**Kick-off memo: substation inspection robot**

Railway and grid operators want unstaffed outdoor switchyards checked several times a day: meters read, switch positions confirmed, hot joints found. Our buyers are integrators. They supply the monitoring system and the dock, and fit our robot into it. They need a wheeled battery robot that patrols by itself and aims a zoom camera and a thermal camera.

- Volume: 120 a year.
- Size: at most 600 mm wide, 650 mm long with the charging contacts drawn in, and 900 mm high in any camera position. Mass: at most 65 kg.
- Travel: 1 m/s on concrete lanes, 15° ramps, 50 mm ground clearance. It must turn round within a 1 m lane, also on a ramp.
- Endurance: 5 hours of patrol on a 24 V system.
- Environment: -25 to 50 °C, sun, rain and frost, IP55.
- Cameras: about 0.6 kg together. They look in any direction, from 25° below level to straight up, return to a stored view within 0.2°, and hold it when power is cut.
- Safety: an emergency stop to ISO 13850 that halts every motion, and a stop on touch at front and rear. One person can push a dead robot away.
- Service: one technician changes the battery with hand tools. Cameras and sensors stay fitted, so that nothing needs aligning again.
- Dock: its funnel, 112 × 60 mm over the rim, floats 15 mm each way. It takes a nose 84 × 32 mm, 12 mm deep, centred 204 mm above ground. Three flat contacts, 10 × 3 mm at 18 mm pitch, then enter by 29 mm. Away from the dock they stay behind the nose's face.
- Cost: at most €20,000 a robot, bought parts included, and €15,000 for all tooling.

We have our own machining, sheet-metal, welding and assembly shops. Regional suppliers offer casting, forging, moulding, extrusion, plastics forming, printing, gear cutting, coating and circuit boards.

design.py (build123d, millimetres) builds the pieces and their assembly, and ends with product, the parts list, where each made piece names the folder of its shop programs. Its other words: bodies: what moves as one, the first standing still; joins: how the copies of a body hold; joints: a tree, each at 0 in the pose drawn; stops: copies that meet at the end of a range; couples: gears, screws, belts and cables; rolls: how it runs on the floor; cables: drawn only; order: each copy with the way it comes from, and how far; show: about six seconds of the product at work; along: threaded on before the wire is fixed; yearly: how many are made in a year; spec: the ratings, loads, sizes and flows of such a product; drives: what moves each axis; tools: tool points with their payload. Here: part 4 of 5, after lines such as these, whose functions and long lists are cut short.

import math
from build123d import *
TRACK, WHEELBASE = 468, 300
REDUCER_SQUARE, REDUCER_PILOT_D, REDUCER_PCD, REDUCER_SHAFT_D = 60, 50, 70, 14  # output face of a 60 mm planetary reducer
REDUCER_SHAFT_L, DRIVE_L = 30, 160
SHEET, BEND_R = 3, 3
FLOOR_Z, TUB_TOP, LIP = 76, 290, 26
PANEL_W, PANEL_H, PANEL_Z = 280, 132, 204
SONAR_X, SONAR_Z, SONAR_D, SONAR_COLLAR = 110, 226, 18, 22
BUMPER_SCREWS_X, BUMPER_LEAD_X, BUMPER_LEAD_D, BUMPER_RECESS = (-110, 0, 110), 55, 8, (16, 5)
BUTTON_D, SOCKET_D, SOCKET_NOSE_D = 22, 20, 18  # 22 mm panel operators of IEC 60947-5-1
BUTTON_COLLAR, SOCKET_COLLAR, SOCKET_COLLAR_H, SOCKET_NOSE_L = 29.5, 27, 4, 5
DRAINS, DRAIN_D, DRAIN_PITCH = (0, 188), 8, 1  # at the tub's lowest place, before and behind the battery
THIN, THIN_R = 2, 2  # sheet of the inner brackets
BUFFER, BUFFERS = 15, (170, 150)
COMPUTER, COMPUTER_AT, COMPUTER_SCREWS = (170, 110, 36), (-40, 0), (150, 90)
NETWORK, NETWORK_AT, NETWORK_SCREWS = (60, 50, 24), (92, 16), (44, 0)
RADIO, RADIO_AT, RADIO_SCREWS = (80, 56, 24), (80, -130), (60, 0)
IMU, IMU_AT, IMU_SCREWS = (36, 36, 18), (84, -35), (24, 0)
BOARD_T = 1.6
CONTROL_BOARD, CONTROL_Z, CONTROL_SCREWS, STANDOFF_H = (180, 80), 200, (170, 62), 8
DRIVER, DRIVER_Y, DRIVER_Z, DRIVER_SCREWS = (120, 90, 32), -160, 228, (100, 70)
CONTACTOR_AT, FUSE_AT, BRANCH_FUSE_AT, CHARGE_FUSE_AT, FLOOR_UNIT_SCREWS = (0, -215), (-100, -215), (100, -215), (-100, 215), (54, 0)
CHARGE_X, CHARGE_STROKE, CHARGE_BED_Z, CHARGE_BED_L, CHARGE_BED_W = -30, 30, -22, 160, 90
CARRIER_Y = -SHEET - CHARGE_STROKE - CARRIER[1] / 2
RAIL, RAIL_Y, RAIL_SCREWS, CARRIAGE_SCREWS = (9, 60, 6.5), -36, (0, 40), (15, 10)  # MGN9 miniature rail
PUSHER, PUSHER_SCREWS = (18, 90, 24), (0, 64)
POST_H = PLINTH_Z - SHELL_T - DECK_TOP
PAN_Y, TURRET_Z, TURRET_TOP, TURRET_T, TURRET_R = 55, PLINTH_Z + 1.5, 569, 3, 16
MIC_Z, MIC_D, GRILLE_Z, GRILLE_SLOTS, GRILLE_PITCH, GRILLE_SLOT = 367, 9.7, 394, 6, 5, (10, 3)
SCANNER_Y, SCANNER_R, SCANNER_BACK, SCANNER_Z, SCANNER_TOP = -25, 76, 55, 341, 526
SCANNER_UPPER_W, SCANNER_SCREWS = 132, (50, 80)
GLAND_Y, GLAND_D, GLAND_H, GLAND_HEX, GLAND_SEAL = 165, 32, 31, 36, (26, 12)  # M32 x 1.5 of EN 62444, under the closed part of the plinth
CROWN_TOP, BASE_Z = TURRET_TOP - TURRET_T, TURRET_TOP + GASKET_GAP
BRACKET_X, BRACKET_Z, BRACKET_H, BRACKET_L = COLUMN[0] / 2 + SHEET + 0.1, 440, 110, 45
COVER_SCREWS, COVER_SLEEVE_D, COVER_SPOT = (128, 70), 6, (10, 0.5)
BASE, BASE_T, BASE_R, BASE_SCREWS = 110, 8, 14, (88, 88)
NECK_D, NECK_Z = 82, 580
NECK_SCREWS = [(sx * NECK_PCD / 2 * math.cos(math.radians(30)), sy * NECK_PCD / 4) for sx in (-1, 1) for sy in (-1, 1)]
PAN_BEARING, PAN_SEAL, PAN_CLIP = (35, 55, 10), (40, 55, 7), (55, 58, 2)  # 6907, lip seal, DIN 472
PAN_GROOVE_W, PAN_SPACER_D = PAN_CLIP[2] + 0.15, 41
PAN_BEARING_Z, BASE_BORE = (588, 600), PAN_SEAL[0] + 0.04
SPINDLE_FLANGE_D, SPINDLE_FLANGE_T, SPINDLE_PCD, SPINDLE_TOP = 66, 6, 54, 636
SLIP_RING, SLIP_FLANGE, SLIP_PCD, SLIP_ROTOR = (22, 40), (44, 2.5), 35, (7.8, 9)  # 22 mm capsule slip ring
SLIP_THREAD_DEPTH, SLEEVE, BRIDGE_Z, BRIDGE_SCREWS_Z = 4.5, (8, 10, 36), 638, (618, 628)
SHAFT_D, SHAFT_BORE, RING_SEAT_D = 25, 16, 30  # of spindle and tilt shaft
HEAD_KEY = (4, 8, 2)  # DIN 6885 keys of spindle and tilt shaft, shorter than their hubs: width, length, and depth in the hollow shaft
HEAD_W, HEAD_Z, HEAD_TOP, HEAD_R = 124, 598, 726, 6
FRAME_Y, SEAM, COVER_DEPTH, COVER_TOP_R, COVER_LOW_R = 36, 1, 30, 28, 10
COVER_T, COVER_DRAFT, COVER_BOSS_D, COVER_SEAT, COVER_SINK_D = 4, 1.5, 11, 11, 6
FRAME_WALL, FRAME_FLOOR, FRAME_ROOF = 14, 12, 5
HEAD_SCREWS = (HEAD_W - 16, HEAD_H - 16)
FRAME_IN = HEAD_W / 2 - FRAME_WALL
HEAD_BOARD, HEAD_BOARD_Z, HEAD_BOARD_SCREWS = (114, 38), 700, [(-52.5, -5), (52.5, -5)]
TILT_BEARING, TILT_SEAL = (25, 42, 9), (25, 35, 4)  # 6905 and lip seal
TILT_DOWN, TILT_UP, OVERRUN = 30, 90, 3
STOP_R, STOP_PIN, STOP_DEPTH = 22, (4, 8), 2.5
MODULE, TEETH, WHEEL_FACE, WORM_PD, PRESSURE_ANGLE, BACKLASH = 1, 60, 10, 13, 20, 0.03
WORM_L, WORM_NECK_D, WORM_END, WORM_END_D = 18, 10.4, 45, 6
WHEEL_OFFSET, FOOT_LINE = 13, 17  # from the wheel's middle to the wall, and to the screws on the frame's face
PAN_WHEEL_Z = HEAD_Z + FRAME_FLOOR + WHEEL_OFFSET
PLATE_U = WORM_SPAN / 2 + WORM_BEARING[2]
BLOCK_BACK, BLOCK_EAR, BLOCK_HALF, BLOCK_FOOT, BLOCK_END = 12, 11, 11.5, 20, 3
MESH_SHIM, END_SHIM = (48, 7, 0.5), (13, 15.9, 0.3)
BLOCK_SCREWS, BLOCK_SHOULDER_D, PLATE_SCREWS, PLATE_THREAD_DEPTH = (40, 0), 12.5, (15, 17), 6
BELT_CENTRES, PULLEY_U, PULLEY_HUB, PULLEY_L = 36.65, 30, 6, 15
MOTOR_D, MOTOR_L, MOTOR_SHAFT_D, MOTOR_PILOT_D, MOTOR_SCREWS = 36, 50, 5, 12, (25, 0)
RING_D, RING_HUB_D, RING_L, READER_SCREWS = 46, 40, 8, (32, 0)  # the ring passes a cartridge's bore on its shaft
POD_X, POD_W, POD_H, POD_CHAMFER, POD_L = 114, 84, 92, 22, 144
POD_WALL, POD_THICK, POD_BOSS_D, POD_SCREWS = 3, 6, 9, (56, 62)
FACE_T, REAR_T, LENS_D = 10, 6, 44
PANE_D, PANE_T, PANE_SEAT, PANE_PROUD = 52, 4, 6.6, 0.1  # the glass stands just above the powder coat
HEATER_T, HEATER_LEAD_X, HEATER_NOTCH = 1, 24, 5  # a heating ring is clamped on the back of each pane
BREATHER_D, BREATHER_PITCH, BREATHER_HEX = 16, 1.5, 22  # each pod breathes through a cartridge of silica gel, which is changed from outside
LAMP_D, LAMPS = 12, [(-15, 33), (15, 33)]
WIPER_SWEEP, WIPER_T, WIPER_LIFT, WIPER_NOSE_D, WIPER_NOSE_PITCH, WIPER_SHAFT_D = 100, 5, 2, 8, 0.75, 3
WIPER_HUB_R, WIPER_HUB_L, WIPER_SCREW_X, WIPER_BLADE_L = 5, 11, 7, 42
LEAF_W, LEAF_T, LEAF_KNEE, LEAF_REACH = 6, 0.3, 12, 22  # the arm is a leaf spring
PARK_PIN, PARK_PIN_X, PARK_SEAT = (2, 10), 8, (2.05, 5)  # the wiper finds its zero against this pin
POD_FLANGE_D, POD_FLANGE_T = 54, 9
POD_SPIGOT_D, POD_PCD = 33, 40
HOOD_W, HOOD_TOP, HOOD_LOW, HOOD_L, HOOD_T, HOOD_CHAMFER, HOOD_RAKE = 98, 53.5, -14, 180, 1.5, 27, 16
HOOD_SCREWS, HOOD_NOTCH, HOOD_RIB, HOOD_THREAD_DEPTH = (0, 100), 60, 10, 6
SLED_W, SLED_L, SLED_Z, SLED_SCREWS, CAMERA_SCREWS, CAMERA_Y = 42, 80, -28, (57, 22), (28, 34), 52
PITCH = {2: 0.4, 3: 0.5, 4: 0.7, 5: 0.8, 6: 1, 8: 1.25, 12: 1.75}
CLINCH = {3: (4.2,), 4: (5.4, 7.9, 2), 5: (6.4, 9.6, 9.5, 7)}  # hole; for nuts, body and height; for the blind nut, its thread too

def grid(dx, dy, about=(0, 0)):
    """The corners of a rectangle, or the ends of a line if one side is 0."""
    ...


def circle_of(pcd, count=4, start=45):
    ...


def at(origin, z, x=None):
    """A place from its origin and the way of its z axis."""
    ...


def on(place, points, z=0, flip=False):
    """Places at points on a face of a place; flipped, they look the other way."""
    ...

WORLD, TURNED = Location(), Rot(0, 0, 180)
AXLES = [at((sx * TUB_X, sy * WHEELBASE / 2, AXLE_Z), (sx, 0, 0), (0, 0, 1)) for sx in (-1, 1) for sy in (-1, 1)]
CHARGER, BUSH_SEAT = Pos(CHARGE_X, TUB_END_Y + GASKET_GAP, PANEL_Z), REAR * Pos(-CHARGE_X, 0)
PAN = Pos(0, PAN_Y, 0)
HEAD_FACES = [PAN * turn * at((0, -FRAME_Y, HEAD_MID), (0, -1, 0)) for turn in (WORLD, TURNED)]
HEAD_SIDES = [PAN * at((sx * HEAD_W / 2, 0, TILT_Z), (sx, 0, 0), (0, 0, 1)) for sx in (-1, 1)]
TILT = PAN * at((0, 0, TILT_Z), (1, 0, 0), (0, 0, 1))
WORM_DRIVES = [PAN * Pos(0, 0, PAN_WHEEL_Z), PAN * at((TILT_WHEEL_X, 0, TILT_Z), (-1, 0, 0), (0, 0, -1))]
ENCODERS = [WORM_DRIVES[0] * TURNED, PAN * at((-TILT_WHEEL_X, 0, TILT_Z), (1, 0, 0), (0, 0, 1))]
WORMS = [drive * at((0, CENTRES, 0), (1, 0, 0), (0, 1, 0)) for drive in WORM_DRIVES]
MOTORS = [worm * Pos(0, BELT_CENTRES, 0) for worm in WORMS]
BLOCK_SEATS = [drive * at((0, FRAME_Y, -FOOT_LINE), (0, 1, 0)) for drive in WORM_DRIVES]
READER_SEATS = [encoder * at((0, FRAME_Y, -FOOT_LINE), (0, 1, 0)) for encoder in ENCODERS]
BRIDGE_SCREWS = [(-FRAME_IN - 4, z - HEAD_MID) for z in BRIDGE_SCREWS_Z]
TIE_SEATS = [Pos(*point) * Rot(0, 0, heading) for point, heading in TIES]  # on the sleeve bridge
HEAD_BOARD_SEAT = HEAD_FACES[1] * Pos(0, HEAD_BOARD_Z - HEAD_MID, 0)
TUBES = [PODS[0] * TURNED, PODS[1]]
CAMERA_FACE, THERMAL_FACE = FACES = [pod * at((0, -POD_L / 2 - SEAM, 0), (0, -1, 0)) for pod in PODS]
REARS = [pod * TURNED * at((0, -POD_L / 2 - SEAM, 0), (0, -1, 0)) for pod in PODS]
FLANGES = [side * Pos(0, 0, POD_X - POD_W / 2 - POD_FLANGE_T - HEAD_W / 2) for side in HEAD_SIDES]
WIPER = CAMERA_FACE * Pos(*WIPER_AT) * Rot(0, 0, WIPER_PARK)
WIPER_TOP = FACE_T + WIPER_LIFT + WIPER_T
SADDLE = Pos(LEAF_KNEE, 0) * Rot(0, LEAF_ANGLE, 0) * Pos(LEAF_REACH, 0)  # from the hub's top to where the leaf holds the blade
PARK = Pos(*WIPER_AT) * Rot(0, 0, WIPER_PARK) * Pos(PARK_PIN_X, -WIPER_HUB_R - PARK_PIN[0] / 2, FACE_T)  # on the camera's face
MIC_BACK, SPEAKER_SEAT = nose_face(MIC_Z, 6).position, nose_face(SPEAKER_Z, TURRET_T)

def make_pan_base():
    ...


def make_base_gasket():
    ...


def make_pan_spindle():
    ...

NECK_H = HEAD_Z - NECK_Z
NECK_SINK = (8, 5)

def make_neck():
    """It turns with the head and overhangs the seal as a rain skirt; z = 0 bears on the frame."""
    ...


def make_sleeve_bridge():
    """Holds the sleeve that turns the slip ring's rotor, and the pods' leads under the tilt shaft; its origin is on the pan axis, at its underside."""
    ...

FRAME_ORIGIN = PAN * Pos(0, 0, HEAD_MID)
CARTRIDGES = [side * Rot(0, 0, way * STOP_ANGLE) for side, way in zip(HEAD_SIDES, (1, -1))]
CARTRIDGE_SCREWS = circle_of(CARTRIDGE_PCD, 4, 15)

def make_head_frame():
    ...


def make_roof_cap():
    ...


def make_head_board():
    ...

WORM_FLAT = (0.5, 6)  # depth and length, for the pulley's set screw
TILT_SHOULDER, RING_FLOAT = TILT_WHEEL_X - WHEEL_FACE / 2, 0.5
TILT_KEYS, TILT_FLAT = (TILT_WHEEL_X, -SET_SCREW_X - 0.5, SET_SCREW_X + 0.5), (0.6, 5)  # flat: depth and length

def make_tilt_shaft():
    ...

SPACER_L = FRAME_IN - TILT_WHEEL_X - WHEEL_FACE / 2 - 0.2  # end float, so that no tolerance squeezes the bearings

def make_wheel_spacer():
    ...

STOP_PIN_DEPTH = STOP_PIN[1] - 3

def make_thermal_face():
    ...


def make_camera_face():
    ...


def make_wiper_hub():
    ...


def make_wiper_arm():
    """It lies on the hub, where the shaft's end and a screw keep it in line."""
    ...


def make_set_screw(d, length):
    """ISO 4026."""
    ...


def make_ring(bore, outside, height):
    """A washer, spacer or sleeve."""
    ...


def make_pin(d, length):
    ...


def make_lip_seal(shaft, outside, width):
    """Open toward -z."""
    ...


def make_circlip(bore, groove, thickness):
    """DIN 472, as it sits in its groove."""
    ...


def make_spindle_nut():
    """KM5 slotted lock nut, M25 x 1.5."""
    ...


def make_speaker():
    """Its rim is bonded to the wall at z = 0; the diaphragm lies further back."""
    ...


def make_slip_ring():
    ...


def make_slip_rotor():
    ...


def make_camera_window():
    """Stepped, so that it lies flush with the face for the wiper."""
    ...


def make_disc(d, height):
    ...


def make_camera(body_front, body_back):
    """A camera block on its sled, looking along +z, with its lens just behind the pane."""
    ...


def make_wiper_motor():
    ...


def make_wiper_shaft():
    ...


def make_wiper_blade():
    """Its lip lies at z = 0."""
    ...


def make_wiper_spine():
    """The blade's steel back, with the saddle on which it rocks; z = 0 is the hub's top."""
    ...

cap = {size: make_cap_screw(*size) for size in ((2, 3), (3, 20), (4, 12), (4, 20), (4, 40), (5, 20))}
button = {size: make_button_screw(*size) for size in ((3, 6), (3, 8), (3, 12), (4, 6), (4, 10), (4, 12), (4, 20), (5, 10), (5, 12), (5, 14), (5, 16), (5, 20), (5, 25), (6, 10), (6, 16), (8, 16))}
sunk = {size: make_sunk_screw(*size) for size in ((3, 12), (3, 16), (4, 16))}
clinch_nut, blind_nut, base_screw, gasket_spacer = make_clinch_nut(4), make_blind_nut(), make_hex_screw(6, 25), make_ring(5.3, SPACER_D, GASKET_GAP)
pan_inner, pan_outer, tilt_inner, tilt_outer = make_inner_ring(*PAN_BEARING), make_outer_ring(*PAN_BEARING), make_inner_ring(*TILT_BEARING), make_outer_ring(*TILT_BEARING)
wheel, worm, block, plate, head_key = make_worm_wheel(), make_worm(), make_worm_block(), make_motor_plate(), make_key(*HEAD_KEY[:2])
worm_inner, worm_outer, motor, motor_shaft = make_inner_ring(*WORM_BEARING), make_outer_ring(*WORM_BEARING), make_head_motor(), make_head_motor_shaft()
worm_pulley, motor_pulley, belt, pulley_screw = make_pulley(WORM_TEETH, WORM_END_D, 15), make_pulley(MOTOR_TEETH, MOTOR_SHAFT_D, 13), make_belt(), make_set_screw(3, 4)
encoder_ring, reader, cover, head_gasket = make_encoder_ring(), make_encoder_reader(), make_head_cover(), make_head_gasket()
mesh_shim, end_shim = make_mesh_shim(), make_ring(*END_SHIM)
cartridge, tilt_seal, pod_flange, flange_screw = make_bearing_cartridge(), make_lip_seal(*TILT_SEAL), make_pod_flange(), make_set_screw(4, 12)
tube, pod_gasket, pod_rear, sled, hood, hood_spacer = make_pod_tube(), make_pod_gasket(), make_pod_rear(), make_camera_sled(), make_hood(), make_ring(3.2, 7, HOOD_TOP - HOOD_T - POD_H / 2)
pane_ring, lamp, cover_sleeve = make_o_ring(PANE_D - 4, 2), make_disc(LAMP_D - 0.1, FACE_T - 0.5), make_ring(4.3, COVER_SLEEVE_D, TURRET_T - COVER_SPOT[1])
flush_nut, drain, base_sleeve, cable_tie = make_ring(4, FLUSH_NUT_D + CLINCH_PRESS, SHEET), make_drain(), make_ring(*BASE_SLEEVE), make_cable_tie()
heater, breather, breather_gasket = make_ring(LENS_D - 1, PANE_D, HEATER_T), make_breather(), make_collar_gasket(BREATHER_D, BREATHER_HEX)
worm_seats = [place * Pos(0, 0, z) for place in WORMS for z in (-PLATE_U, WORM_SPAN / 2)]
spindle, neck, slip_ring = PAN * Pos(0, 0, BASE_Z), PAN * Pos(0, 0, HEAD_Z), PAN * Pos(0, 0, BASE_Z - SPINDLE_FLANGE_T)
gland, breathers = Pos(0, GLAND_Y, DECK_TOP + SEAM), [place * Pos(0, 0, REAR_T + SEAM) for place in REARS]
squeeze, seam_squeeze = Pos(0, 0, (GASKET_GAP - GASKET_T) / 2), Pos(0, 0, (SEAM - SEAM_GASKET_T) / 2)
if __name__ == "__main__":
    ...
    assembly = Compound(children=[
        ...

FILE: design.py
        *[p * button[4, 10] for p in on(PAN, grid(*COVER_SCREWS), TURRET_TOP - COVER_SPOT[1])],  # Turret cover screw
        at(MIC_BACK, (0, -1, 0)) * make_disc(MIC_D, 5.5),  # Microphone-1
        SPEAKER_SEAT * make_speaker(),  # Speaker-1

        PAN * Pos(0, 0, TURRET_TOP) * squeeze * make_base_gasket(),  # Base gasket-1
        *[p * base_sleeve for p in on(PAN, grid(*BASE_SCREWS), CROWN_TOP)],  # Base sleeve
        spindle * make_pan_base(),  # Pan base-1
        *[p * base_screw for p in on(spindle, grid(*BASE_SCREWS), BASE_T)],  # Base screw
        spindle * make_pan_spindle(),  # Pan spindle-1
        *[p * cap[4, 12] for p in on(slip_ring, circle_of(SPINDLE_PCD), 0, True)],  # Spindle screw
        slip_ring * make_slip_ring(),  # Slip ring-1
        slip_ring * make_slip_rotor(),  # Slip ring rotor-1
        *[p * button[3, 6] for p in on(slip_ring, circle_of(SLIP_PCD, 3, 0), -SLIP_FLANGE[1], True)],  # Slip ring screw
        slip_ring * Pos(0, 0, SLIP_RING[1] + 2) * make_ring(*SLEEVE),  # Rotor sleeve-1
        PAN * Pos(0, 0, BRIDGE_Z) * make_sleeve_bridge(),  # Sleeve bridge-1
        *[p * button[3, 8] for p in on(HEAD_FACES[0], BRIDGE_SCREWS, THIN)],  # Bridge screw
        *[PAN * Pos(0, 0, BRIDGE_Z) * seat * cable_tie for seat in TIE_SEATS],  # Cable tie
        neck * make_neck(),  # Neck-1
        *[p * cap[4, 20] for p in on(neck, NECK_SCREWS, NECK_SINK[1] - NECK_H, True)],  # Neck screw
        *[PAN * Pos(0, 0, z) * pan_outer for z in PAN_BEARING_Z],  # Pan bearing outer ring
        *[PAN * Pos(0, 0, z) * pan_inner for z in PAN_BEARING_Z],  # Pan bearing inner ring
        PAN * Pos(0, 0, PAN_BEARING_Z[1] - PAN_CLIP[2]) * make_circlip(*PAN_CLIP),  # Pan circlip-1
        PAN * Pos(0, 0, PAN_BEARING_Z[1] - PAN_CLIP[2]) * make_ring(PAN_BEARING[0] + 0.1, PAN_SPACER_D, PAN_CLIP[2]),  # Pan spacer ring-1
        PAN * Pos(0, 0, NECK_Z + 0.5) * make_lip_seal(*PAN_SEAL),  # Pan seal-1
        PAN * Pos(0, 0, PAN_WHEEL_Z + WHEEL_FACE / 2) * make_spindle_nut(),  # Spindle nut, thread lock-1
        PAN * Pos(SHAFT_D / 2 - HEAD_KEY[2], 0, PAN_WHEEL_Z) * head_key,  # Spindle key-1

        FRAME_ORIGIN * make_head_frame(),  # Head frame-1
        PAN * Pos(0, 0, HEAD_TOP - THIN) * make_roof_cap(),  # Roof cap-1
        *[face * seam_squeeze * head_gasket for face in HEAD_FACES],  # Head gasket
        *[face * Pos(0, 0, SEAM) * cover for face in HEAD_FACES],  # Head cover
        *[p * cap[3, 20] for face in HEAD_FACES for p in on(face, grid(*HEAD_SCREWS), SEAM + COVER_SEAT)],  # Head cover screw
        HEAD_BOARD_SEAT * make_head_board(),  # Head board-1
        *[p * button[3, 8] for p in on(HEAD_BOARD_SEAT, HEAD_BOARD_SCREWS, BOARD_T)],  # Head board screw
        *[place * turn * wheel for place, turn in zip(WORM_DRIVES, (WORLD, TURNED))],  # Worm wheel
        *[place * worm for place in WORMS],  # Worm
        *[place * worm_outer for place in worm_seats],  # Worm bearing outer ring
        *[place * worm_inner for place in worm_seats],  # Worm bearing inner ring
        *[place * Pos(0, 0, -PLATE_U - END_SHIM[2]) * end_shim for place in WORMS],  # End shim
        *[place * Pos(0, FRAME_Y + MESH_SHIM[2]) * block for place in WORM_DRIVES],  # Worm block
        *[seat * mesh_shim for seat in BLOCK_SEATS],  # Mesh shim
        *[p * cap[3, 20] for seat in BLOCK_SEATS for p in on(seat, grid(*BLOCK_SCREWS), MESH_SHIM[2] + BLOCK_BACK)],  # Block screw
        *[place * Pos(0, 0, PLATE_U) * plate for place in WORMS],  # Motor plate
        *[p * button[3, 8] for place in WORMS for p in on(place, grid(*PLATE_SCREWS), PLATE_U + SHEET)],  # Plate screw
        *[place * Pos(0, 0, PLATE_U) * motor for place in MOTORS],  # Head motor
        *[place * Pos(0, 0, PLATE_U) * motor_shaft for place in MOTORS],  # Head motor shaft
        *[p * button[3, 8] for place in MOTORS for p in on(place, grid(*MOTOR_SCREWS), PLATE_U + SHEET)],  # Motor screw
        *[place * Pos(0, 0, PULLEY_U) * worm_pulley for place in WORMS],  # Worm pulley
        *[place * Pos(0, 0, PULLEY_U) * motor_pulley for place in MOTORS],  # Motor pulley
        *[place * at((d / 2 - WORM_FLAT[0] + 4, 0, PULLEY_U + PULLEY_HUB / 2), (1, 0, 0)) * pulley_screw for places, d in ((WORMS, WORM_END_D), (MOTORS, MOTOR_SHAFT_D)) for place in places],  # Pulley set screw, thread lock
        *[place * Pos(0, 0, PULLEY_U + (PULLEY_HUB + PULLEY_L) / 2) * Rot(0, 0, 90) * belt for place in WORMS],  # Belt
        *[place * Pos(0, 0, lift - WHEEL_OFFSET) * encoder_ring for place, lift in zip(ENCODERS, (0, RING_FLOAT))],  # Encoder ring
        *[seat * reader for seat in READER_SEATS],  # Encoder read head
        *[p * button[3, 8] for seat in READER_SEATS for p in on(seat, grid(*READER_SCREWS), 4)],  # Encoder screw

        TILT * make_tilt_shaft(),  # Tilt shaft-1
        *[TILT * Pos(SHAFT_D / 2 - HEAD_KEY[2], 0, z) * head_key for z in TILT_KEYS],  # Tilt key
        TILT * Pos(0, 0, FRAME_IN - SPACER_L) * make_wheel_spacer(),  # Wheel spacer-1
        *[place * cartridge for place in CARTRIDGES],  # Bearing cartridge
        *[place * Pos(0, 0, -FRAME_WALL) * tilt_outer for place in HEAD_SIDES],  # Tilt bearing outer ring
        *[place * Pos(0, 0, -FRAME_WALL) * tilt_inner for place in HEAD_SIDES],  # Tilt bearing inner ring
        *[place * Pos(0, 0, -TILT_SEAL[2]) * tilt_seal for place in HEAD_SIDES],  # Tilt seal
        *[p * sunk[3, 12] for place in CARTRIDGES for p in on(place, CARTRIDGE_SCREWS)],  # Cartridge screw
        *[place * pod_flange for place in FLANGES],  # Pod flange
        *[place * Pos(STOP_R, 0, STOP_PIN_DEPTH - STOP_PIN[1]) * make_pin(*STOP_PIN) for place in FLANGES],  # Stop pin
        *[place * at((0, SHAFT_D / 2 - TILT_FLAT[0] + 12, POD_FLANGE_T / 2), (0, 1, 0)) * flange_screw for place in FLANGES],  # Flange set screw, thread lock
        *[p * sunk[4, 16] for place in FLANGES for p in on(place, circle_of(POD_PCD), 0, True)],  # Flange screw

        *[place * tube for place in TUBES],  # Pod tube
        *[place * Pos(0, 0, -SEAM) * seam_squeeze * pod_gasket for place in FACES + REARS],  # Pod gasket
        CAMERA_FACE * make_camera_face(),  # Camera face-1
        THERMAL_FACE * make_thermal_face(),  # Thermal face-1
        *[place * pod_rear for place in REARS],  # Pod rear
        *[p * sunk[3, 16] for places, t in ((FACES, FACE_T), (REARS, REAR_T)) for place in places for p in on(place, grid(*POD_SCREWS), t)],  # Pod screw
        *[place * Pos(0, 0, (HEATER_T + PANE_T + PANE_SEAT) / 2) * pane_ring for place in FACES],  # Window O-ring
        CAMERA_FACE * Pos(0, 0, HEATER_T) * make_camera_window(),  # Camera window-1
        THERMAL_FACE * Pos(0, 0, HEATER_T) * make_disc(PANE_D, PANE_T),  # Germanium window-1
        *[place * heater for place in FACES],  # Window heater
        *[place * breather for place in breathers],  # Desiccant breather
        *[place * breather_gasket for place in breathers],  # Breather gasket
        *[place * sled for place in FACES],  # Camera sled
        *[p * button[3, 6] for place in FACES for p in on(place, grid(*SLED_SCREWS), -THIN, True)],  # Sled screw
        CAMERA_FACE * make_camera(14, 92),  # Zoom camera-1
        THERMAL_FACE * make_camera(28, 78),  # Thermal camera-1
        *[p * button[3, 6] for place in FACES for p in on(place * at((0, SLED_Z - THIN, -CAMERA_Y), (0, -1, 0)), grid(*CAMERA_SCREWS))],  # Camera screw
        *[p * lamp for p in on(CAMERA_FACE, LAMPS)],  # Lamp
        WIPER * make_wiper_motor(),  # Wiper motor-1
        WIPER * make_wiper_shaft(),  # Wiper motor shaft-1
        CAMERA_FACE * PARK * Pos(0, 0, -PARK_SEAT[1]) * make_pin(*PARK_PIN),  # Park pin-1
        WIPER * Pos(0, 0, FACE_T + WIPER_LIFT) * make_wiper_hub(),  # Wiper hub-1
        WIPER * Pos(0, 0, WIPER_TOP) * make_wiper_arm(),  # Wiper arm-1
        *[WIPER * Pos(0, 0, WIPER_TOP) * place * Pos(0, 0, LEAF_T) * cap[2, 3] for place in (Pos(WIPER_SCREW_X, 0), SADDLE)],  # Wiper screw, thread lock
        WIPER * Pos(0, 0, WIPER_TOP) * make_wiper_spine(),  # Wiper spine-1
        WIPER * Pos(0, 0, FACE_T) * make_wiper_blade(),  # Wiper blade-1
        WIPER * at((0, -WIPER_HUB_R, FACE_T + WIPER_LIFT + WIPER_T / 2), (0, -1, 0)) * make_set_screw(2, 4),  # Wiper set screw, thread lock-1
        *[place * hood for place in TUBES],  # Hood
        *[p * hood_spacer for place in TUBES for p in on(place, grid(*HOOD_SCREWS), POD_H / 2)],  # Hood spacer
        *[p * button[3, 12] for place in TUBES for p in on(place, grid(*HOOD_SCREWS), HOOD_TOP)],  # Hood screw, thread lock
    ])


# ================================================================ product
WHITE, BLACK, ANODISED, STAINLESS = "#f1f2f4 paint", "#141414 paint", "aluminium", "stainless steel"
AL_SHEET, AL_BAR = "aluminium 5052-H32", "aluminium 6061-T6"
SIDES = ("front right", "rear right", "front left", "rear left")


def made(*rows):
    return {name: {"folder": name.lower().replace(" ", "_"), "material": material, "finish": finish} for name, material, finish in rows}


def bought(name, finish, grams, material="aluminium", **more):
    return {"bought": name, "finish": finish, "material": material, "grams": grams, **more}


def threads(d, places, depth, pitch=None, male=False):
    """A thread that runs depth along -z from each place."""
    return [{"male": male, "d": d, "pitch": pitch or PITCH[d], "from": xyz(p), "to": xyz(p * Pos(0, 0, -depth))} for p in places]


def base_threads(d, points, depth):
    return threads(d, on(WORLD, points, 0, True), depth)


def xyz(place, *point):
    return [round(v, 3) for v in (place * Pos(*point) if point else place).position]


def way(place, x=0, y=0, z=0):
    return [round(v, 4) for v in (place * Pos(x, y, z)).position - place.position]


def some(name, count=1, k=0):
    """The names of the k-th set of count copies."""
    return [f"{name}-{k * count + n + 1}" for n in range(count)]


def each(k, *names):
    """The k-th copy, or with (name, count) the k-th set, of several pieces."""
    return [copy for name in names for copy in (some(name, 1, k) if isinstance(name, str) else some(*name, k))]


DRIVE_UNIT = "brushless servo gear motor 24 V 200 W, 20 N m at 86 rpm, planetary reducer 35:1, 60 mm frame, spring brake 0.5 N m 7 W on its own plug, encoder 2500 lines"
HEAD_MOTOR = "DC servo motor 24 V 20 W 3000 rpm, 0.064 N m, 36 x 50, with suppressor capacitors"
STOP_BUTTON = "mushroom emergency stop switch for a 22 mm hole, twist release, two break contacts, IP67, 24 V"
SCANNER = "outdoor laser scanner, 190 degrees, 80 m, 24 V 22 W, with thermostatic frost protection of 55 W on pins of its own"
SLIP = "capsule slip ring 22 mm, 12 x 2 A and Ethernet"
ENCODER = "absolute magnetic ring encoder 14 bit, 30 x 46, with read head, 5 V"
WIPER_MOTOR = "planetary gear motor 10 mm, 12 V 1 W, 30 rpm, 0.15 N m, with encoder and sealed M8 nose"
PUSH_ROD = "miniature linear actuator 24 V 4 W, 30 mm stroke, 80 N, with built-in driver, limit switches and position output"
GUIDE = "profile rail and carriage miniature 9, 60 long, tapped from below"
TYRE = "pneumatic tyre 250 x 72 for a 6 inch rim, with inner tube, 90 kg"
LOUVRE_KIT = "rain louvre with filter mat and gasket for an 80 mm fan, IP55"
GLAND = "brass cable gland M32 x 1.5 with a ten-hole insert, IP68, -40 to 100 C"
WIPER_BLADE = "wiper blade, 42 long, on a steel spine with a rocking M2 saddle"
camera_threads = threads(3, on(at((0, SLED_Z, -CAMERA_Y), (0, -1, 0)), grid(*CAMERA_SCREWS)), 5)

pieces = {
    **made(("Tub", AL_SHEET, BLACK), ("Tub end", AL_SHEET, BLACK), ("Front panel", AL_SHEET, BLACK), ("Rear panel", AL_SHEET, BLACK), ("Deck", AL_SHEET, BLACK),
           ("Panel gasket", "foam", "black foam"), ("Deck gasket", "foam", "black foam"), ("Battery pad", "foam", "black foam"),
           ("Battery strap", AL_SHEET, ANODISED), ("Tray", AL_SHEET, ANODISED), ("Control board", "FR4", "green plastic"),
           ("Charger bracket", AL_SHEET, ANODISED), ("Blade seal", "rubber EPDM", "black rubber"),
           ("Blade bush", "acetal (POM)", "black plastic"), ("Blade carrier", "acetal (POM)", "black plastic"), ("Charging blade", "copper", "nickel"),
           ("Axle housing", AL_BAR, "black anodised aluminium"), ("Axle", "alloy steel 42CrMo4", "zinc steel"), ("Hub", AL_BAR, ANODISED), ("Rim half", AL_SHEET, "#b9bcc0 paint"),
           ("Shell", "ASA", WHITE),
           ("Turret cover", "ASA", WHITE), ("Scanner cap", "ASA", WHITE), ("Turret foot", AL_SHEET, ANODISED), ("Turret column", "aluminium 6063-T6", ANODISED), ("Turret crown", AL_BAR, ANODISED), ("Scanner bracket", AL_SHEET, ANODISED),
           ("Pan base", AL_BAR, WHITE), ("Pan spindle", "stainless steel 303", STAINLESS), ("Neck", AL_BAR, WHITE), ("Sleeve bridge", AL_SHEET, ANODISED),
           ("Head frame", AL_BAR, WHITE), ("Head cover", "aluminium A356", WHITE), ("Head gasket", "rubber EPDM", "black rubber"), ("Head board", "FR4", "green plastic"),
           ("Worm wheel", "phosphor bronze", "bronze"), ("Worm", "steel C45", "steel"), ("Worm block", AL_BAR, ANODISED), ("Motor plate", AL_SHEET, ANODISED),
           ("Tilt shaft", "stainless steel 303", STAINLESS), ("Wheel spacer", "stainless steel 303", STAINLESS), ("Bearing cartridge", AL_BAR, ANODISED), ("Pod flange", AL_BAR, ANODISED),
           ("Pod tube", "aluminium 6063-T6", WHITE), ("Pod gasket", "rubber EPDM", "black rubber"), ("Camera face", AL_BAR, WHITE), ("Thermal face", AL_BAR, WHITE), ("Pod rear", AL_BAR, WHITE),
           ("Camera sled", AL_SHEET, "black anodised aluminium"), ("Hood", AL_SHEET, WHITE), ("Wiper hub", AL_BAR, ANODISED),
           ("Hatch", AL_SHEET, BLACK), ("Hatch catch", AL_SHEET, ANODISED), ("Bumper bar", AL_BAR, BLACK), ("Hatch gasket", "foam", "black foam"), ("Roof cap", AL_SHEET, WHITE), ("Mesh shim", "stainless steel 304", STAINLESS), ("Base gasket", "foam", "black foam")),
    "Wiper arm": {"folder": "wiper_arm", "material": "stainless spring steel 301", "finish": STAINLESS, "flexible": True},
    **{name: {"bought": size, "finish": STAINLESS} for size, names in {
        "ISO4762 M3x20": ("Head cover screw", "Block screw"), "ISO4762 M4x12": ("Spindle screw",), "ISO4762 M4x20": ("Neck screw",),
        "ISO4762 M2x3": ("Wiper screw, thread lock",), "ISO4762 M4x40": ("Fan screw, nylon patch",), "ISO7380 M4x12": ("Louvre screw, nylon patch",),
        "ISO4762 M5x20": ("Housing screw, thread lock",), "ISO4017 M6x25": ("Base screw",),
        "ISO7380 M3x6": ("Board screw", "Slip ring screw", "Sled screw", "Camera screw"),
        "ISO7380 M3x8": ("Bed screw", "Bridge screw", "Head board screw", "Plate screw", "Motor screw", "Encoder screw"),
        "ISO7380 M3x12": ("Carrier screw", "Blade screw", "Hood screw, thread lock"), "ISO7380 M4x6": ("Buffer screw, thread lock", "Unit screw, thread lock"),
        "ISO7380 M4x10": ("Driver screw, thread lock", "Floor screw, thread lock", "Turret cover screw"), "ISO7380 M4x20": ("Bush screw",),
        "ISO7380 M5x10": ("Bracket screw, thread lock",), "ISO7380 M5x16": ("Catch screw, nylon patch",), "ISO7380 M5x25": ("Bumper screw, thread lock",),
        "ISO7380 M5x12": ("Shell screw, nylon patch",), "ISO7380 M5x14": ("Deck screw", "Hatch screw, thread lock"), "ISO7380 M5x20": ("Foot screw",),
        "ISO7380 M6x10": ("Scanner screw",), "ISO7380 M6x16": ("Rim bolt",), "ISO7380 M8x16": ("Wheel screw, thread lock",),
        "ISO10642 M3x12": ("Cartridge screw",), "ISO10642 M3x16": ("Pod screw",), "ISO10642 M4x16": ("Flange screw",),
        "ISO4026 M2x4": ("Wiper set screw, thread lock",), "ISO4026 M3x4": ("Pulley set screw, thread lock",), "ISO4026 M4x12": ("Flange set screw, thread lock",),
        "ISO4026 M6x8": ("Axle set screw, thread lock",),
        "ISO7040 M6": ("Rim nut",), "ISO7040 M12": ("Axle nut",), "ISO4035 M12x1": ("Antenna nut",), "ISO2338 4x8": ("Stop pin",), "ISO2338 2x10": ("Park pin",),
        "CLINCH M4": ("Charger nut",), "STANDOFF M3x8": ("Board standoff",), "STUD M5x15": ("Strap stud",), "ISO7089 M5": ("Strap washer",), "ISO7040 M5": ("Strap nut",),
        "BEARING 6005": ("Axle bearing outer ring", "Axle bearing inner ring"), "BEARING 688": ("Worm bearing outer ring", "Worm bearing inner ring"),
    }.items() for name in names},
    "Panel screw": {"bought": "ISO7380 M5x14", "finish": "blackened stainless steel"},
    **dict.fromkeys(("Floor nut", "Lip nut", "Panel nut", "Post nut"), bought("blind self-clinching nut M5, closed end", STAINLESS, 3.5, "stainless steel", threads=base_threads(5, [(0, 0)], CLINCH[5][3]))),
    **dict.fromkeys(("Louvre nut", "Fan nut"), bought("self-clinching flush nut M4, for 3 mm sheet", STAINLESS, 0.7, "stainless steel", threads=base_threads(4, [(0, 0)], SHEET))),
    **dict.fromkeys(("Driver washer", "Floor washer", "Bush washer"), bought("bonded sealing washer M4, 4.5 x 7 x 1", STAINLESS, 0.15, "stainless steel")),
    **dict.fromkeys(("Bumper washer", "Housing washer"), bought("bonded sealing washer M5, 5.7 x 9 x 1", STAINLESS, 0.25, "stainless steel")),
    **dict.fromkeys(("Panel spacer", "Deck spacer", "Hatch spacer"), bought("spacer ring 5.3 x 10 x 2", STAINLESS, 0.9, "stainless steel")),
    "Catch spacer": bought("spacer ring 5.3 x 10 x 6", STAINLESS, 2.7, "stainless steel"),
    **dict.fromkeys(("Shell washer", "Bracket washer"), bought("large washer ISO 7093 5.3 x 15 x 1.2", STAINLESS, 1.4, "stainless steel")),
    "Shell rest": bought("rubber buffer 20 x 29, plain", "black rubber", 11, "rubber"),
    "Lead grommet": bought("cable grommet, 8 mm hole, 3 mm panel, 3 mm lead", "black rubber", 0.4, "rubber"),
    "Housing plug": bought("rubber blanking plug for a 7 mm hole", "black rubber", 0.5, "rubber NBR"),
    "Axle washer": bought("heavy washer DIN 6340 13 x 35 x 5", "zinc steel", 32, "steel"),
    "Cover sleeve": bought("spacer sleeve 4.3 x 6 x 2.5", STAINLESS, 0.3, "stainless steel"),
    "Base sleeve": bought("spacer sleeve 6.4 x 10 x 5", STAINLESS, 1.8, "stainless steel"),
    "Housing O-ring": {"bought": "ORING 79.5x2"},
    "Window O-ring": {"bought": "ORING 48x2"},
    "Pan bearing outer ring": bought("ball bearing 6907-2RS, 35 x 55 x 10", "steel", 52, "bearing steel"),
    "Pan bearing inner ring": bought("ball bearing 6907-2RS, 35 x 55 x 10", "steel", 23, "bearing steel"),
    "Tilt bearing outer ring": bought("ball bearing 6905-2RS, 25 x 42 x 9", "steel", 29, "bearing steel"),
    "Tilt bearing inner ring": bought("ball bearing 6905-2RS, 25 x 42 x 9", "steel", 13, "bearing steel"),
    "Axle circlip": bought("bore circlip DIN 472 47 x 1.75, groove 49.5 x 1.85", "blackened spring steel", 6.5, "spring steel", flexible=True),
    "Pan circlip": bought("bore circlip DIN 472 55 x 2, groove 58 x 2.15", "blackened spring steel", 8.5, "spring steel", flexible=True),
    "Pan spacer ring": bought("bearing spacer ring 35 x 41 x 2", "steel", 5.5, "steel"),  # picked a few hundredths under the circlip, for a light preload
    "End shim": bought("bearing shim 13 x 15.9 x 0.3, picked from a set", "steel", 0.15, "steel"),
    "Axle seal": bought("shaft seal 25 x 40 x 7", "black rubber", 9, "rubber NBR"),
    "Pan seal": bought("shaft seal 40 x 55 x 7", "black rubber", 14, "rubber NBR"),
    "Tilt seal": bought("shaft seal 25 x 35 x 4", "black rubber", 4, "rubber NBR"),
    "Axle key": bought("parallel key DIN6885 A 6 x 6 x 16", "steel", 4, "steel C45"),
    "Spindle key": bought("parallel key DIN6885 A 4 x 4 x 8", "steel", 1, "steel C45"),
    "Tilt key": bought("parallel key DIN6885 A 4 x 4 x 8", "steel", 1, "steel C45"),
    "Spindle nut, thread lock": bought("slotted lock nut KM5, M25 x 1.5", "steel", 28, "steel", threads=threads(SHAFT_D, [Pos(0, 0, 7)], 7, 1.5)),
    "Shell post": bought("round male-female standoff 15 x 55, M5 x 8 stud", ANODISED, 26, threads=threads(5, [Pos(0, 0, POST_H)], 12) + threads(5, [WORLD], 8, male=True)),
    "Hood spacer": bought("aluminium spacer 3.2 x 7 x 6", ANODISED, 0.5),
    "Cable gland": bought(GLAND, "nickel", 125, "brass", threads=threads(GLAND_D, [WORLD], 8, 1.5, True)),
    "Gland insert": bought(GLAND, "black rubber", 6, "rubber"),
    "Gland nut": bought("brass lock nut M32 x 1.5", "nickel", 9, "brass", threads=threads(GLAND_D, [Pos(0, 0, 4)], 4, 1.5)),
    "Drain": bought("labyrinth drain M8 x 1 for enclosures, IP66", STAINLESS, 5, "stainless steel", threads=threads(DRAIN_D, [WORLD], SHEET, DRAIN_PITCH, True)),
    "Cable tie": bought("cable tie 2.5 x 100, nylon, 80 N, its tail cut off", "black plastic", 0.1, "pa6"),
    "Tray buffer": bought("rubber buffer mount 15 x 15 M4, two tapped holes", "black rubber", 7, "steel", threads=threads(4, [Pos(0, 0, BUFFER), Rot(180, 0, 0)], 5)),
    "Rotor sleeve": bought("polyurethane hose 8 x 10", "grey rubber", 1.2, "polyurethane"),
    "Tyre": bought(TYRE, "#5a5b58 rubber", 820, "rubber"),
    "Tyre valve": bought(TYRE, "black rubber", 10, "rubber"),
    "Wheel drive": bought(DRIVE_UNIT, "black paint", 2200, threads=threads(5, on(WORLD, circle_of(REDUCER_PCD)), 11)),
    "Wheel drive shaft": bought(DRIVE_UNIT, "steel", 55, "steel"),
    "Servo driver": bought("two-channel brushless servo driver 24 V, 2 x 25 A peak, 35 A supply limit, CAN, forward and reverse enable inputs", "#2a4d8f paint", 480, threads=base_threads(4, grid(*DRIVER_SCREWS), 8)),
    "Contactor": bought("DC contactor 100 A with a mirror contact, coil 24 V 4 W", "black plastic", 190, "plastic", threads=base_threads(4, grid(*FLOOR_UNIT_SCREWS), 8)),
    "Main fuse": bought("fuse block 58 V with an 80 A fuse and a 15 A fuse", "red plastic", 70, "plastic", threads=base_threads(4, grid(*FLOOR_UNIT_SCREWS), 8)),
    "Branch fuse": bought("fuse block 58 V with two 40 A fuses", "red plastic", 70, "plastic", threads=base_threads(4, grid(*FLOOR_UNIT_SCREWS), 8)),
    "Charge fuse": bought("charge input block 58 V with a 25 A fuse and an ideal diode for each of two inlets", "red plastic", 80, "plastic", threads=base_threads(4, grid(*FLOOR_UNIT_SCREWS), 8)),
    "Battery": bought("lithium iron phosphate battery 25.6 V 60 Ah with protection board (BMS), CAN gauge, thermistor and heater, charge to 55 C, discharge to 60 C", "#2d62a8 paint", 13500, "steel"),
    "Computer": bought("fanless industrial computer 15 to 36 V, 25 W, with CAN and a 2 W speaker output", "#3a3d42 paint", 1100, threads=base_threads(4, grid(*COMPUTER_SCREWS), 8)),

    "Ethernet hub": bought("Ethernet hub, 4 ports, 24 V 2 W", "#3a3d42 paint", 110, threads=base_threads(4, grid(*NETWORK_SCREWS), 8)),
    "Wireless bridge": bought("wireless bridge 5 GHz with two antenna sockets, 24 V 6 W", "grey paint", 170, threads=base_threads(4, grid(*RADIO_SCREWS), 8)),
    "Inertial unit": bought("inertial measurement unit, CAN, 5 V 0.5 W", "orange paint", 45, threads=base_threads(4, grid(*IMU_SCREWS), 8)),
    "Bumper edge": bought("safety edge 30 x 28, 540 long, on its rail, normally closed contact, 24 V", "#2b2d31 rubber", 450, threads=base_threads(5, [(x, 0) for x in BUMPER_SCREWS_X], 10)),
    "Ultrasonic sensor": bought("ultrasonic sensor M18, 24 V 0.6 W", "#e4e4e0 plastic", 45, "stainless steel", threads=threads(SONAR_D, [WORLD], 32, 1, True)),
    "Sensor nut": bought("panel nut M18 x 1", STAINLESS, 6, "stainless steel", threads=threads(SONAR_D, [Pos(0, 0, 4)], 4, 1)),
    "Stop button body": bought(STOP_BUTTON, "yellow plastic", 14, "pa6", threads=threads(BUTTON_D, [WORLD], 14, 1.5, True)),
    "Stop button head": bought(STOP_BUTTON, "red plastic", 14, "pa6"),
    "Stop button contacts": bought(STOP_BUTTON, "grey plastic", 28, "pa6"),
    "Main switch": bought("flat key switch 22 mm, two poles, three positions (off, run, push), 24 V 20 A", "chrome", 60, "zinc", threads=threads(BUTTON_D, [WORLD], 14, 1.5, True)),
    "Switch nut": bought("fixing ring M22 x 1.5", "grey plastic", 4, "pa6", threads=threads(BUTTON_D, [Pos(0, 0, 6)], 6, 1.5)),
    "Charge socket": bought("circular panel socket M20, 4 female contacts, 25 A", "chrome", 35, "zinc",
                            threads=threads(SOCKET_D, [WORLD], 14, 1, True) + threads(SOCKET_NOSE_D, [Pos(0, 0, SOCKET_COLLAR_H + SOCKET_NOSE_L)], SOCKET_NOSE_L, 1, True)),
    "Socket cap": bought("sealing cap M18 x 1, IP67", "black plastic", 3, "pa6", threads=threads(SOCKET_NOSE_D, [Pos(0, 0, SOCKET_NOSE_L)], SOCKET_NOSE_L, 1)),
    "Socket nut": bought("panel nut M20 x 1", STAINLESS, 5, "stainless steel", threads=threads(SOCKET_D, [Pos(0, 0, 4)], 4, 1)),
    "Fan": bought("axial fan 80 x 80 x 38, ribbed frame, 24 V 11 W, 150 m3/h, 450 Pa, with its own thermostat", "black plastic", 170, "plastic"),
    "Louvre": bought(LOUVRE_KIT, "black plastic", 55, "ASA"),
    "Filter mat": bought(LOUVRE_KIT, "grey felt", 1, "felt"),
    "Louvre gasket": bought(LOUVRE_KIT, "black rubber", 5, "rubber EPDM"),
    **{f"{name} gasket": bought(f"flat panel gasket EPDM {d} x {collar} x 1.2", "black rubber", 0.3, "rubber EPDM") for name, d, collar in (
        ("Sensor", SONAR_D, SONAR_COLLAR), ("Switch", BUTTON_D, BUTTON_COLLAR), ("Socket", SOCKET_D, SOCKET_COLLAR), ("Gland", GLAND_D, GLAND_HEX + 4), ("Breather", BREATHER_D, BREATHER_HEX))},
    "Charger rail": bought(GUIDE, "steel", 23, "steel", threads=base_threads(3, grid(*RAIL_SCREWS), 6)),
    "Charger carriage": bought(GUIDE, "steel", 16, "steel", threads=threads(3, on(WORLD, grid(*CARRIAGE_SCREWS), 10), 4)),
    "Charger actuator": bought(PUSH_ROD, "black plastic", 70, threads=base_threads(3, grid(*PUSHER_SCREWS), 6)),
    "Charger actuator rod": bought(PUSH_ROD, ANODISED, 10, threads=threads(4, [Pos(0, 0, 7)], 7, male=True)),
    "Laser scanner": bought(SCANNER, "#8d8f8a paint", 3500, threads=threads(6, on(at((0, SCANNER_BACK - SCANNER_Y, BRACKET_Z), (0, 1, 0)), grid(*SCANNER_SCREWS)), 10)),
    "Scanner window": bought(SCANNER, "#0b0b0c plastic", 200, "PC"),
    "Antenna": bought("antenna 5 GHz, 90 high, 2 dBi, with an M12 bulkhead foot", "black plastic", 30, "ASA", threads=threads(12, [WORLD], 12, 1, True)),
    "Microphone": bought("waterproof electret microphone 9.7 mm, IP67, 5 V", "black plastic", 1),
    "Speaker": bought("waterproof loudspeaker 40 x 20 x 4, IP67, 8 ohm 2 W", "black plastic", 7, "plastic"),
    "Slip ring": bought(SLIP, "black plastic", 30, "plastic"),
    "Slip ring rotor": bought(SLIP, "black plastic", 5, "plastic"),
    "Encoder ring": bought(ENCODER, "#4a4038 plastic", 40, "stainless steel"),
    "Encoder read head": bought(ENCODER, "black paint", 10),
    "Head motor": bought(HEAD_MOTOR, "zinc steel", 210, "steel", threads=threads(3, on(WORLD, grid(*MOTOR_SCREWS)), 6)),
    "Head motor shaft": bought(HEAD_MOTOR, "steel", 6, "steel"),
    "Worm pulley": bought("timing pulley GT2, 32 teeth, 6 mm belt, bore 6", ANODISED, 10, threads=threads(3, [at((7.5, 0, PULLEY_HUB / 2), (1, 0, 0))], 4.5)),
    "Motor pulley": bought("timing pulley GT2, 16 teeth, 6 mm belt, bore 5", ANODISED, 4, threads=threads(3, [at((6.5, 0, PULLEY_HUB / 2), (1, 0, 0))], 4)),
    "Belt": bought("timing belt GT2, 6 wide, endless, 122 long, 61 teeth", "black rubber", 1, "rubber", flexible=True),
    "Camera window": bought("stepped glass window 52 x 9.1, coated", "clear", 40, "glass"),
    "Germanium window": bought("germanium window 52 x 4, hard carbon coated", "#4d4c47 glass", 45, "germanium"),
    "Window heater": bought("self-limiting PTC foil ring heater 43 x 52 x 1, 24 V 8 W, 60 C at most", "#8a3b22 plastic", 1.5, "polyimide"),
    "Desiccant breather": bought("screw-in silica gel breather M16 x 1.5 with a membrane, IP67", ANODISED, 10, threads=threads(BREATHER_D, [WORLD], 8, BREATHER_PITCH, True)),
    "Zoom camera": bought("network zoom camera block 1080p, 30 x, two Ethernet ports, 24 V 6 W", "#101012 plastic", 300, threads=camera_threads),
    "Thermal camera": bought("network thermal camera core 640 x 480 with autofocus lens, 24 V 4 W", "#101012 plastic", 280, threads=camera_threads),
    "Lamp": bought("sealed LED spot 12 mm, 5 V 1 W", "#34342e plastic", 3),
    "Wiper motor": bought(WIPER_MOTOR, "steel", 16, "steel", threads=threads(WIPER_NOSE_D, [Pos(0, 0, FACE_T)], FACE_T, WIPER_NOSE_PITCH, True)),
    "Wiper motor shaft": bought(WIPER_MOTOR, "steel", 1.5, "steel"),
    "Wiper blade": bought(WIPER_BLADE, "black rubber", 0.1, "rubber"),
    "Wiper spine": bought(WIPER_BLADE, "blackened stainless steel", 1.4, "stainless steel", threads=threads(2, [SADDLE], 3.8)),
}

AXES = ("pan", "tilt")
bodies = {
    "chassis": ["Tub-1"],
    **{f"{side} wheel": each(k, "Axle", ("Axle bearing inner ring", 2), "Wheel drive shaft", "Axle set screw, thread lock", "Axle key", "Hub", "Axle washer", "Axle nut", ("Rim half", 2), "Tyre", "Tyre valve",
                             ("Rim bolt", 4), ("Rim nut", 4), ("Wheel screw, thread lock", 4)) for k, side in enumerate(SIDES)},
    "charging plug": each(0, "Charger carriage", "Charger actuator rod", "Blade carrier", ("Carrier screw", 4), ("Charging blade", 3), ("Blade screw", 3)),
    "head": each(0, "Head frame", "Roof cap", "Neck", ("Neck screw", 4), ("Pan bearing outer ring", 2), "Pan circlip", "Pan seal", "Slip ring rotor", "Rotor sleeve", "Sleeve bridge", ("Bridge screw", 2), ("Cable tie", 2),
                 ("Head gasket", 2), ("Head cover", 2), ("Head cover screw", 8), "Head board", ("Head board screw", 2), ("Worm bearing outer ring", 4), ("Worm block", 2), ("Block screw", 4),
                 ("Mesh shim", 2), ("End shim", 2), ("Motor plate", 2), ("Plate screw", 8), ("Head motor", 2), ("Motor screw", 4), ("Belt", 2), ("Encoder read head", 2), ("Encoder screw", 4),
                 ("Bearing cartridge", 2), ("Tilt bearing outer ring", 2), ("Tilt seal", 2), ("Cartridge screw", 8)),
    **{f"{axis} worm": each(k, "Worm", ("Worm bearing inner ring", 2), "Worm pulley", "Pulley set screw, thread lock") for k, axis in enumerate(AXES)},
    **{f"{axis} rotor": each(k, "Head motor shaft", "Motor pulley") + some("Pulley set screw, thread lock", 1, k + 2) for k, axis in enumerate(AXES)},
    "pods": ["Worm wheel-2", "Encoder ring-2"] + each(
        0, "Tilt shaft", ("Tilt key", 3), "Wheel spacer", ("Tilt bearing inner ring", 2), ("Pod flange", 2), ("Stop pin", 2), ("Flange set screw, thread lock", 2), ("Flange screw", 8), ("Pod tube", 2),
        ("Pod gasket", 4), "Camera face", "Thermal face", ("Pod rear", 2), ("Pod screw", 16), ("Window O-ring", 2), "Camera window", "Germanium window", ("Camera sled", 2), ("Sled screw", 8),
        "Zoom camera", "Thermal camera", ("Camera screw", 8), ("Lamp", 2), "Wiper motor", "Park pin", ("Hood", 2), ("Hood spacer", 4), ("Hood screw, thread lock", 4),
        ("Window heater", 2), ("Desiccant breather", 2), ("Breather gasket", 2)),
    "wiper": each(0, "Wiper motor shaft", "Wiper hub", "Wiper arm", "Wiper spine", "Wiper blade", ("Wiper screw, thread lock", 2), "Wiper set screw, thread lock"),
}


def joined(how, names, hosts):
    """Joins each of names to its host; a run of copies shares one."""
    return [[name, hosts[k * len(hosts) // len(names)], how] for k, name in enumerate(names)]


joins = [
    *joined("weld", some("Tub end", 2), ["Tub-1"]),  # TIG all along; the beads also fill the bend reliefs and corner gaps
    *joined("weld", ["Turret foot-1", "Turret crown-1"], ["Turret column-1"]),
    *joined("press", some("Lip nut", 14), ["Tub-1"] * 5 + some("Tub end", 2)), *joined("press", some("Panel nut", 12), some("Tub end", 2)),
    *joined("press", some("Floor nut", 14) + some("Strap stud", 4), ["Tub-1"]),
    *joined("press", some("Post nut", 6), ["Deck-1"]), *joined("press", some("Lead grommet", 2), some("Tub end", 2)),
    *joined("press", some("Louvre nut", 6), ["Tub-1", "Tub-1", "Rear panel-1"]), *joined("press", some("Fan nut", 4), ["Rear panel-1"]),
    *joined("press", some("Charger nut", 4), ["Charger bracket-1"]), *joined("press", some("Board standoff", 6), ["Tray-1"]),
    *joined("press", some("Axle bearing inner ring", 8), some("Axle", 4)), *joined("press", some("Axle seal", 4), some("Axle housing", 4)),
    *joined("press", some("Housing plug", 4), some("Axle housing", 4)),
    *joined("press", some("Tyre", 4), some("Rim half", 8)[::2]),  # it is the tube's 1.5 bar that presses the beads against both halves
    *joined("glue", some("Tyre valve", 4), some("Tyre", 4)),  # vulcanised to the tube, and put in with it
    ["Pan seal-1", "Neck-1", "press"], *joined("tie", some("Cable tie", 2), ["Sleeve bridge-1"]),
    *joined("press", some("Worm bearing inner ring", 4), some("Worm", 2)),
    *joined("press", some("Tilt seal", 2), some("Bearing cartridge", 2)),
    *joined("glue", ["Slip ring rotor-1", "Sleeve bridge-1"], ["Rotor sleeve-1"]), *joined("glue", some("Shell rest", 4), ["Deck-1"]),
    # Retaining compound: thin bearings and pins in aluminium. The drives' keyed shafts are only greased, and slide out of the axles once the set screws are undone.
    *joined("glue", some("Pan bearing outer ring", 2), ["Neck-1"]), *joined("glue", some("Tilt bearing outer ring", 2), some("Bearing cartridge", 2)),
    *joined("glue", some("Worm bearing outer ring", 4)[::2], some("Worm block", 2)), *joined("glue", some("Stop pin", 2), some("Pod flange", 2)),
    ["Park pin-1", "Camera face-1", "glue"],
    *joined("glue", some("Lamp", 2), ["Camera face-1"]), *joined("glue", ["Microphone-1", "Speaker-1", "Scanner cap-1"], ["Turret cover-1"]),
    ["Roof cap-1", "Head frame-1", "glue"],  # bedded in polyurethane sealant; it is pushed out from inside
    ["Encoder ring-2", "Tilt shaft-1", "glue"], ["Battery pad-1", "Battery strap-1", "glue"],
    # Non-setting sealant lies in these screwed joints, their screw holes and keyways; it seals and holds nothing
    *joined("glue", some("Bearing cartridge", 2) + ["Neck-1"], ["Head frame-1"]), *joined("glue", some("Pod flange", 2), some("Pod tube", 2)), *joined("glue", some("Pod flange", 2), ["Tilt shaft-1"]),
]


def hinge(name, on_body, moves, place, **more):
    return {"name": name, "type": "hinge", "on": on_body, "moves": moves, "at": xyz(place), "axis": way(place, z=1), **more}


joints = [
    *[hinge(side, "chassis", f"{side} wheel", at(place.position, (1, 0, 0))) for side, place in zip(SIDES, AXLES)],
    hinge("pan", "chassis", "head", PAN * Pos(0, 0, HEAD_Z)),
    hinge("tilt", "head", "pods", TILT * Rot(180, 0, 0), range=[-TILT_DOWN, TILT_UP]),
    *[hinge(f"{axis} worm", "head", f"{axis} worm", place) for axis, place in zip(AXES, WORMS)],
    *[hinge(f"{axis} rotor", "head", f"{axis} rotor", place) for axis, place in zip(AXES, MOTORS)],
    hinge("wiper", "pods", "wiper", WIPER, range=[0, WIPER_SWEEP]),
    {"name": "charge", "type": "slide", "on": "chassis", "moves": "charging plug", "at": xyz(CHARGER, 0, CARRIER_Y, CHARGE_BED_Z + 5), "axis": [0, 1, 0], "range": [0, CHARGE_STROKE]},
]


# ---------------------------------------------------------------- order of assembly
ABOVE, BELOW, AHEAD, BEHIND, LEFT, RIGHT = [0, 0, 1], [0, 0, -1], [0, -1, 0], [0, 1, 0], [1, 0, 0], [-1, 0, 0]


def put(copies, side=None, travel=30):
    copies = [copies] if isinstance(copies, str) else copies
    return {"put": copies, "from": side, "travel": travel} if side else {"put": copies}


def led(copies, *moves):
    """Put in along several straight moves, listed from its place outward."""
    return {"put": [copies] if isinstance(copies, str) else copies, "path": [[v * length for v in side] for side, length in moves]}


def group(name, *steps):
    return {"group": name, "steps": list(steps)}


def bearing(name, k):
    return each(k, f"{name} bearing outer ring", f"{name} bearing inner ring")


def axle_steps(k):
    out, inward = way(AXLES[k], z=1), way(AXLES[k], z=-1)
    middle = BEHIND if AXLES[k].position.Y < 0 else AHEAD
    return [
        group(f"axle {k + 1}", put(some("Axle", 1, k)), put(bearing("Axle", 2 * k), inward), put(bearing("Axle", 2 * k + 1), out, 70)),
        group(f"axle unit {k + 1}", put(some("Axle housing", 1, k)), put(f"@axle {k + 1}", inward, 100), put(some("Axle circlip", 1, k), inward), put(some("Axle seal", 1, k), out, 55),
              put(some("Housing O-ring", 1, k), inward), put(some("Axle key", 1, k), ABOVE)),
        led(each(k, "Wheel drive", "Wheel drive shaft"), (inward, REDUCER_SHAFT_L + 1), (middle, WHEELBASE / 2), (inward, LIP), (ABOVE, 220)),
        put(f"@axle unit {k + 1}", out, 60), put(some("Housing washer", 4, k), out, 50), put(some("Housing screw, thread lock", 4, k), out, 70),
        put(some("Axle set screw, thread lock", 1, k), ABOVE), put(some("Housing plug", 1, k), ABOVE),
    ]


def wheel_steps(k):
    out, inward = way(AXLES[k], z=1), way(AXLES[k], z=-1)
    return [
        put(some("Hub", 1, k), out, 60), put(some("Axle washer", 1, k), out), put(some("Axle nut", 1, k), out),  # 30 N m, which the hub's shoulder bears
        group(f"wheel {k + 1}", put(some("Tyre", 1, k)), put(some("Rim half", 1, 2 * k), out, 50), put(some("Rim half", 1, 2 * k + 1), inward, 50), put(some("Tyre valve", 1, k), BELOW, 15),
              put(some("Rim bolt", 4, k), out, 55), put(some("Rim nut", 4, k), inward, 45)),
        put(f"@wheel {k + 1}", out, 90), put(some("Wheel screw, thread lock", 4, k), out, 55),
    ]


def worm_drive_steps(k):
    along, back, out = way(WORMS[k], z=1), way(WORMS[k], z=-1), way(WORMS[k], x=1)
    return [
        group(f"{AXES[k]} worm", put(some("Worm", 1, k)), put(bearing("Worm", 2 * k), back), put(bearing("Worm", 2 * k + 1), along)),
        group(f"{AXES[k]} drive", put(some("Worm block", 1, k)), put(some("End shim", 1, k), along, 60), put(f"@{AXES[k]} worm", along, 60), put(some("Motor plate", 1, k), along), put(some("Plate screw", 4, k), along),
              put(each(k, "Head motor", "Head motor shaft"), back, 60), put(some("Motor screw", 2, k), along), put(each(k, "Worm pulley", "Motor pulley"), along),
              {"put": some("Belt", 1, k), "in_place": "wound"},  # it is endless: looped over both pulleys, and slid on with them
              put(some("Pulley set screw, thread lock", 1, k) + some("Pulley set screw, thread lock", 1, k + 2), out)),
        put(some("Mesh shim", 1, k), out), put(f"@{AXES[k]} drive", out, 60), put(some("Block screw", 2, k), out, 45),
    ]


def pod_steps(k):
    out, inward = way(FLANGES[k], z=1), way(FLANGES[k], z=-1)
    face, pane, camera = (("Camera face-1", "Camera window-1", "Zoom camera-1"), ("Thermal face-1", "Germanium window-1", "Thermal camera-1"))[k]
    extras = [put(some("Lamp", 2), BEHIND), put(["Wiper motor-1", "Wiper motor shaft-1"], BEHIND), put("Park pin-1", AHEAD), put("Wiper hub-1", AHEAD),
              put("Wiper set screw, thread lock-1", way(WIPER, y=-1)),
              group("wiper", put(["Wiper spine-1", "Wiper blade-1"]), put("Wiper arm-1", AHEAD), put("Wiper screw, thread lock-2", way(WIPER * SADDLE, z=1))),
              put("@wiper", AHEAD), put("Wiper screw, thread lock-1", AHEAD)]
    return [
        group(f"camera {k + 1}", put(some("Camera sled", 1, k)), put(camera, BEHIND, 100), put(some("Camera screw", 4, k), BELOW)),
        group(f"pod front {k + 1}", put(face), *extras * (k == 0), put(some("Window O-ring", 1, k), BEHIND), put(pane, BEHIND), put(some("Window heater", 1, k), BEHIND),
              put(f"@camera {k + 1}", BEHIND, 50), put(some("Sled screw", 4, k), BEHIND, 100)),
        group(f"pod {k + 1}", put(some("Pod tube", 1, k)), put(some("Pod flange", 1, k), inward), put(some("Flange screw", 4, k), inward), put(some("Stop pin", 1, k), inward),
              put(some("Pod gasket", 1, k), AHEAD), put(f"@pod front {k + 1}", AHEAD, 110), put(some("Pod screw", 4, k), AHEAD)),
        put(f"@pod {k + 1}", out), put(some("Flange set screw, thread lock", 1, k), way(FLANGES[k], y=1), 90),
        put(some("Pod gasket", 1, k + 2), BEHIND), put(some("Pod rear", 1, k), BEHIND), put(some("Pod screw", 4, k + 2), BEHIND),
        put(some("Breather gasket", 1, k), BEHIND), put(some("Desiccant breather", 1, k), BEHIND),
        put(some("Hood spacer", 2, k), ABOVE), put(some("Hood", 1, k), ABOVE, 80), put(some("Hood screw, thread lock", 2, k), ABOVE),
    ]


order = [
    put("Tub-1"), put(some("Floor nut", 14), ABOVE, 20), put(some("Strap stud", 4), BELOW, 20),
    *[led(some("Lip nut", 5, k), (BELOW, 5), (inward, 25), (ABOVE, 30)) for k, inward in enumerate((LEFT, RIGHT))],
    *[put(some("Louvre nut", 2, k), inward) for k, inward in enumerate((LEFT, RIGHT))],
    *[step for k, (out, inward) in enumerate(((AHEAD, BEHIND), (BEHIND, AHEAD))) for step in (
        group(f"tub end {k + 1}", put(some("Tub end", 1, k)), led(some("Lip nut", 2, 5 + k), (BELOW, 5), (inward, 40)), put(some("Panel nut", 6, k), inward, 45)),
        put(f"@tub end {k + 1}", out, 50))],  # the tub is now welded, and then coated
    *[step for k, (out, inward) in enumerate(((AHEAD, BEHIND), (BEHIND, AHEAD))) for step in (
        led(some("Lead grommet", 1, k), (inward, 40), (ABOVE, 200)), put(some("Bumper bar", 1, k), out), put(some("Bumper edge", 1, k), out),
        *[led(copies, (inward, 55), (ABOVE, 200)) for copies in (some("Bumper washer", 3, k), some("Bumper screw, thread lock", 3, k))])],
    *[step for k in range(4) for step in axle_steps(k)],
    *[step for k, (out, inward) in enumerate(((RIGHT, LEFT), (LEFT, RIGHT))) for step in (
        led(some("Servo driver", 1, k), (inward, 40), (ABOVE, 120)), put(some("Driver washer", 4, k), out), put(some("Driver screw, thread lock", 4, k), out))],
    put(["Contactor-1", "Main fuse-1", "Branch fuse-1", "Charge fuse-1"], ABOVE, 220), put(some("Floor washer", 8), BELOW), put(some("Floor screw, thread lock", 8), BELOW),
    group("strap", put("Battery strap-1"), put("Battery pad-1", BELOW, 150), put(some("Tray buffer", 4), ABOVE), put(some("Buffer screw, thread lock", 4), BELOW, 150)),
    put("@strap", ABOVE, 220), put(some("Strap washer", 4), ABOVE, 220), put(some("Strap nut", 4), ABOVE, 220),
    group("tray", put("Tray-1"), put(some("Board standoff", 6), BEHIND, 280), put(["Computer-1", "Ethernet hub-1", "Wireless bridge-1", "Inertial unit-1"], ABOVE), put(some("Unit screw, thread lock", 10), BELOW, 100)),
    put("@tray", ABOVE, 140), put(some("Buffer screw, thread lock", 4, 1), ABOVE, 60),
    led("Control board-1", (AHEAD, 20), (ABOVE, PANEL_Z - CONTROL_Z), (AHEAD, 100)), put(some("Board screw", 6), AHEAD, 120),  # through the front hatch, as in service
    group("front panel", put("Front panel-1"), put(some("Sensor gasket", 2), AHEAD), put(some("Ultrasonic sensor", 2), AHEAD, 50), put(some("Sensor nut", 2), BEHIND, 50)),
    put("Panel gasket-1", AHEAD), put(some("Panel spacer", 6), AHEAD), put("@front panel", AHEAD, 60), put(some("Panel screw", 6), AHEAD),
    group("push rod", put("Blade carrier-1"), put(["Charger actuator rod-1", "Charger actuator-1"], AHEAD)),
    group("charger", put("Charger bracket-1"), put(some("Charger nut", 4), AHEAD, 10), put(["Charger rail-1", "Charger carriage-1"], ABOVE, 50), put("@push rod", ABOVE, 50),
          put(some("Bed screw", 4), BELOW), put(some("Carrier screw", 4), ABOVE), led(some("Charging blade", 3), (ABOVE, 3), (BEHIND, 80)), put(some("Blade screw", 3), ABOVE)),
    group("rear panel", put("Rear panel-1"), put(some("Louvre nut", 2, 2), AHEAD), put(some("Fan nut", 4), BEHIND),
          put(["Switch gasket-2", "Socket gasket-1"], BEHIND), put(["Main switch-1", "Charge socket-1"], BEHIND, 50),
          put(["Switch nut-2", "Socket nut-1"], AHEAD, 50), put("Socket cap-1", BEHIND),
          put("Fan-1", AHEAD), put(some("Fan screw, nylon patch", 4), AHEAD, 60),
          put("@charger", AHEAD), put("Blade seal-1", BEHIND), put("Blade bush-1", BEHIND), put(some("Bush washer", 4), BEHIND), put(some("Bush screw", 4), BEHIND)),
    put("Panel gasket-2", BEHIND), put(some("Panel spacer", 6, 1), BEHIND), put("@rear panel", BEHIND, 180), put(some("Panel screw", 6, 1), BEHIND),
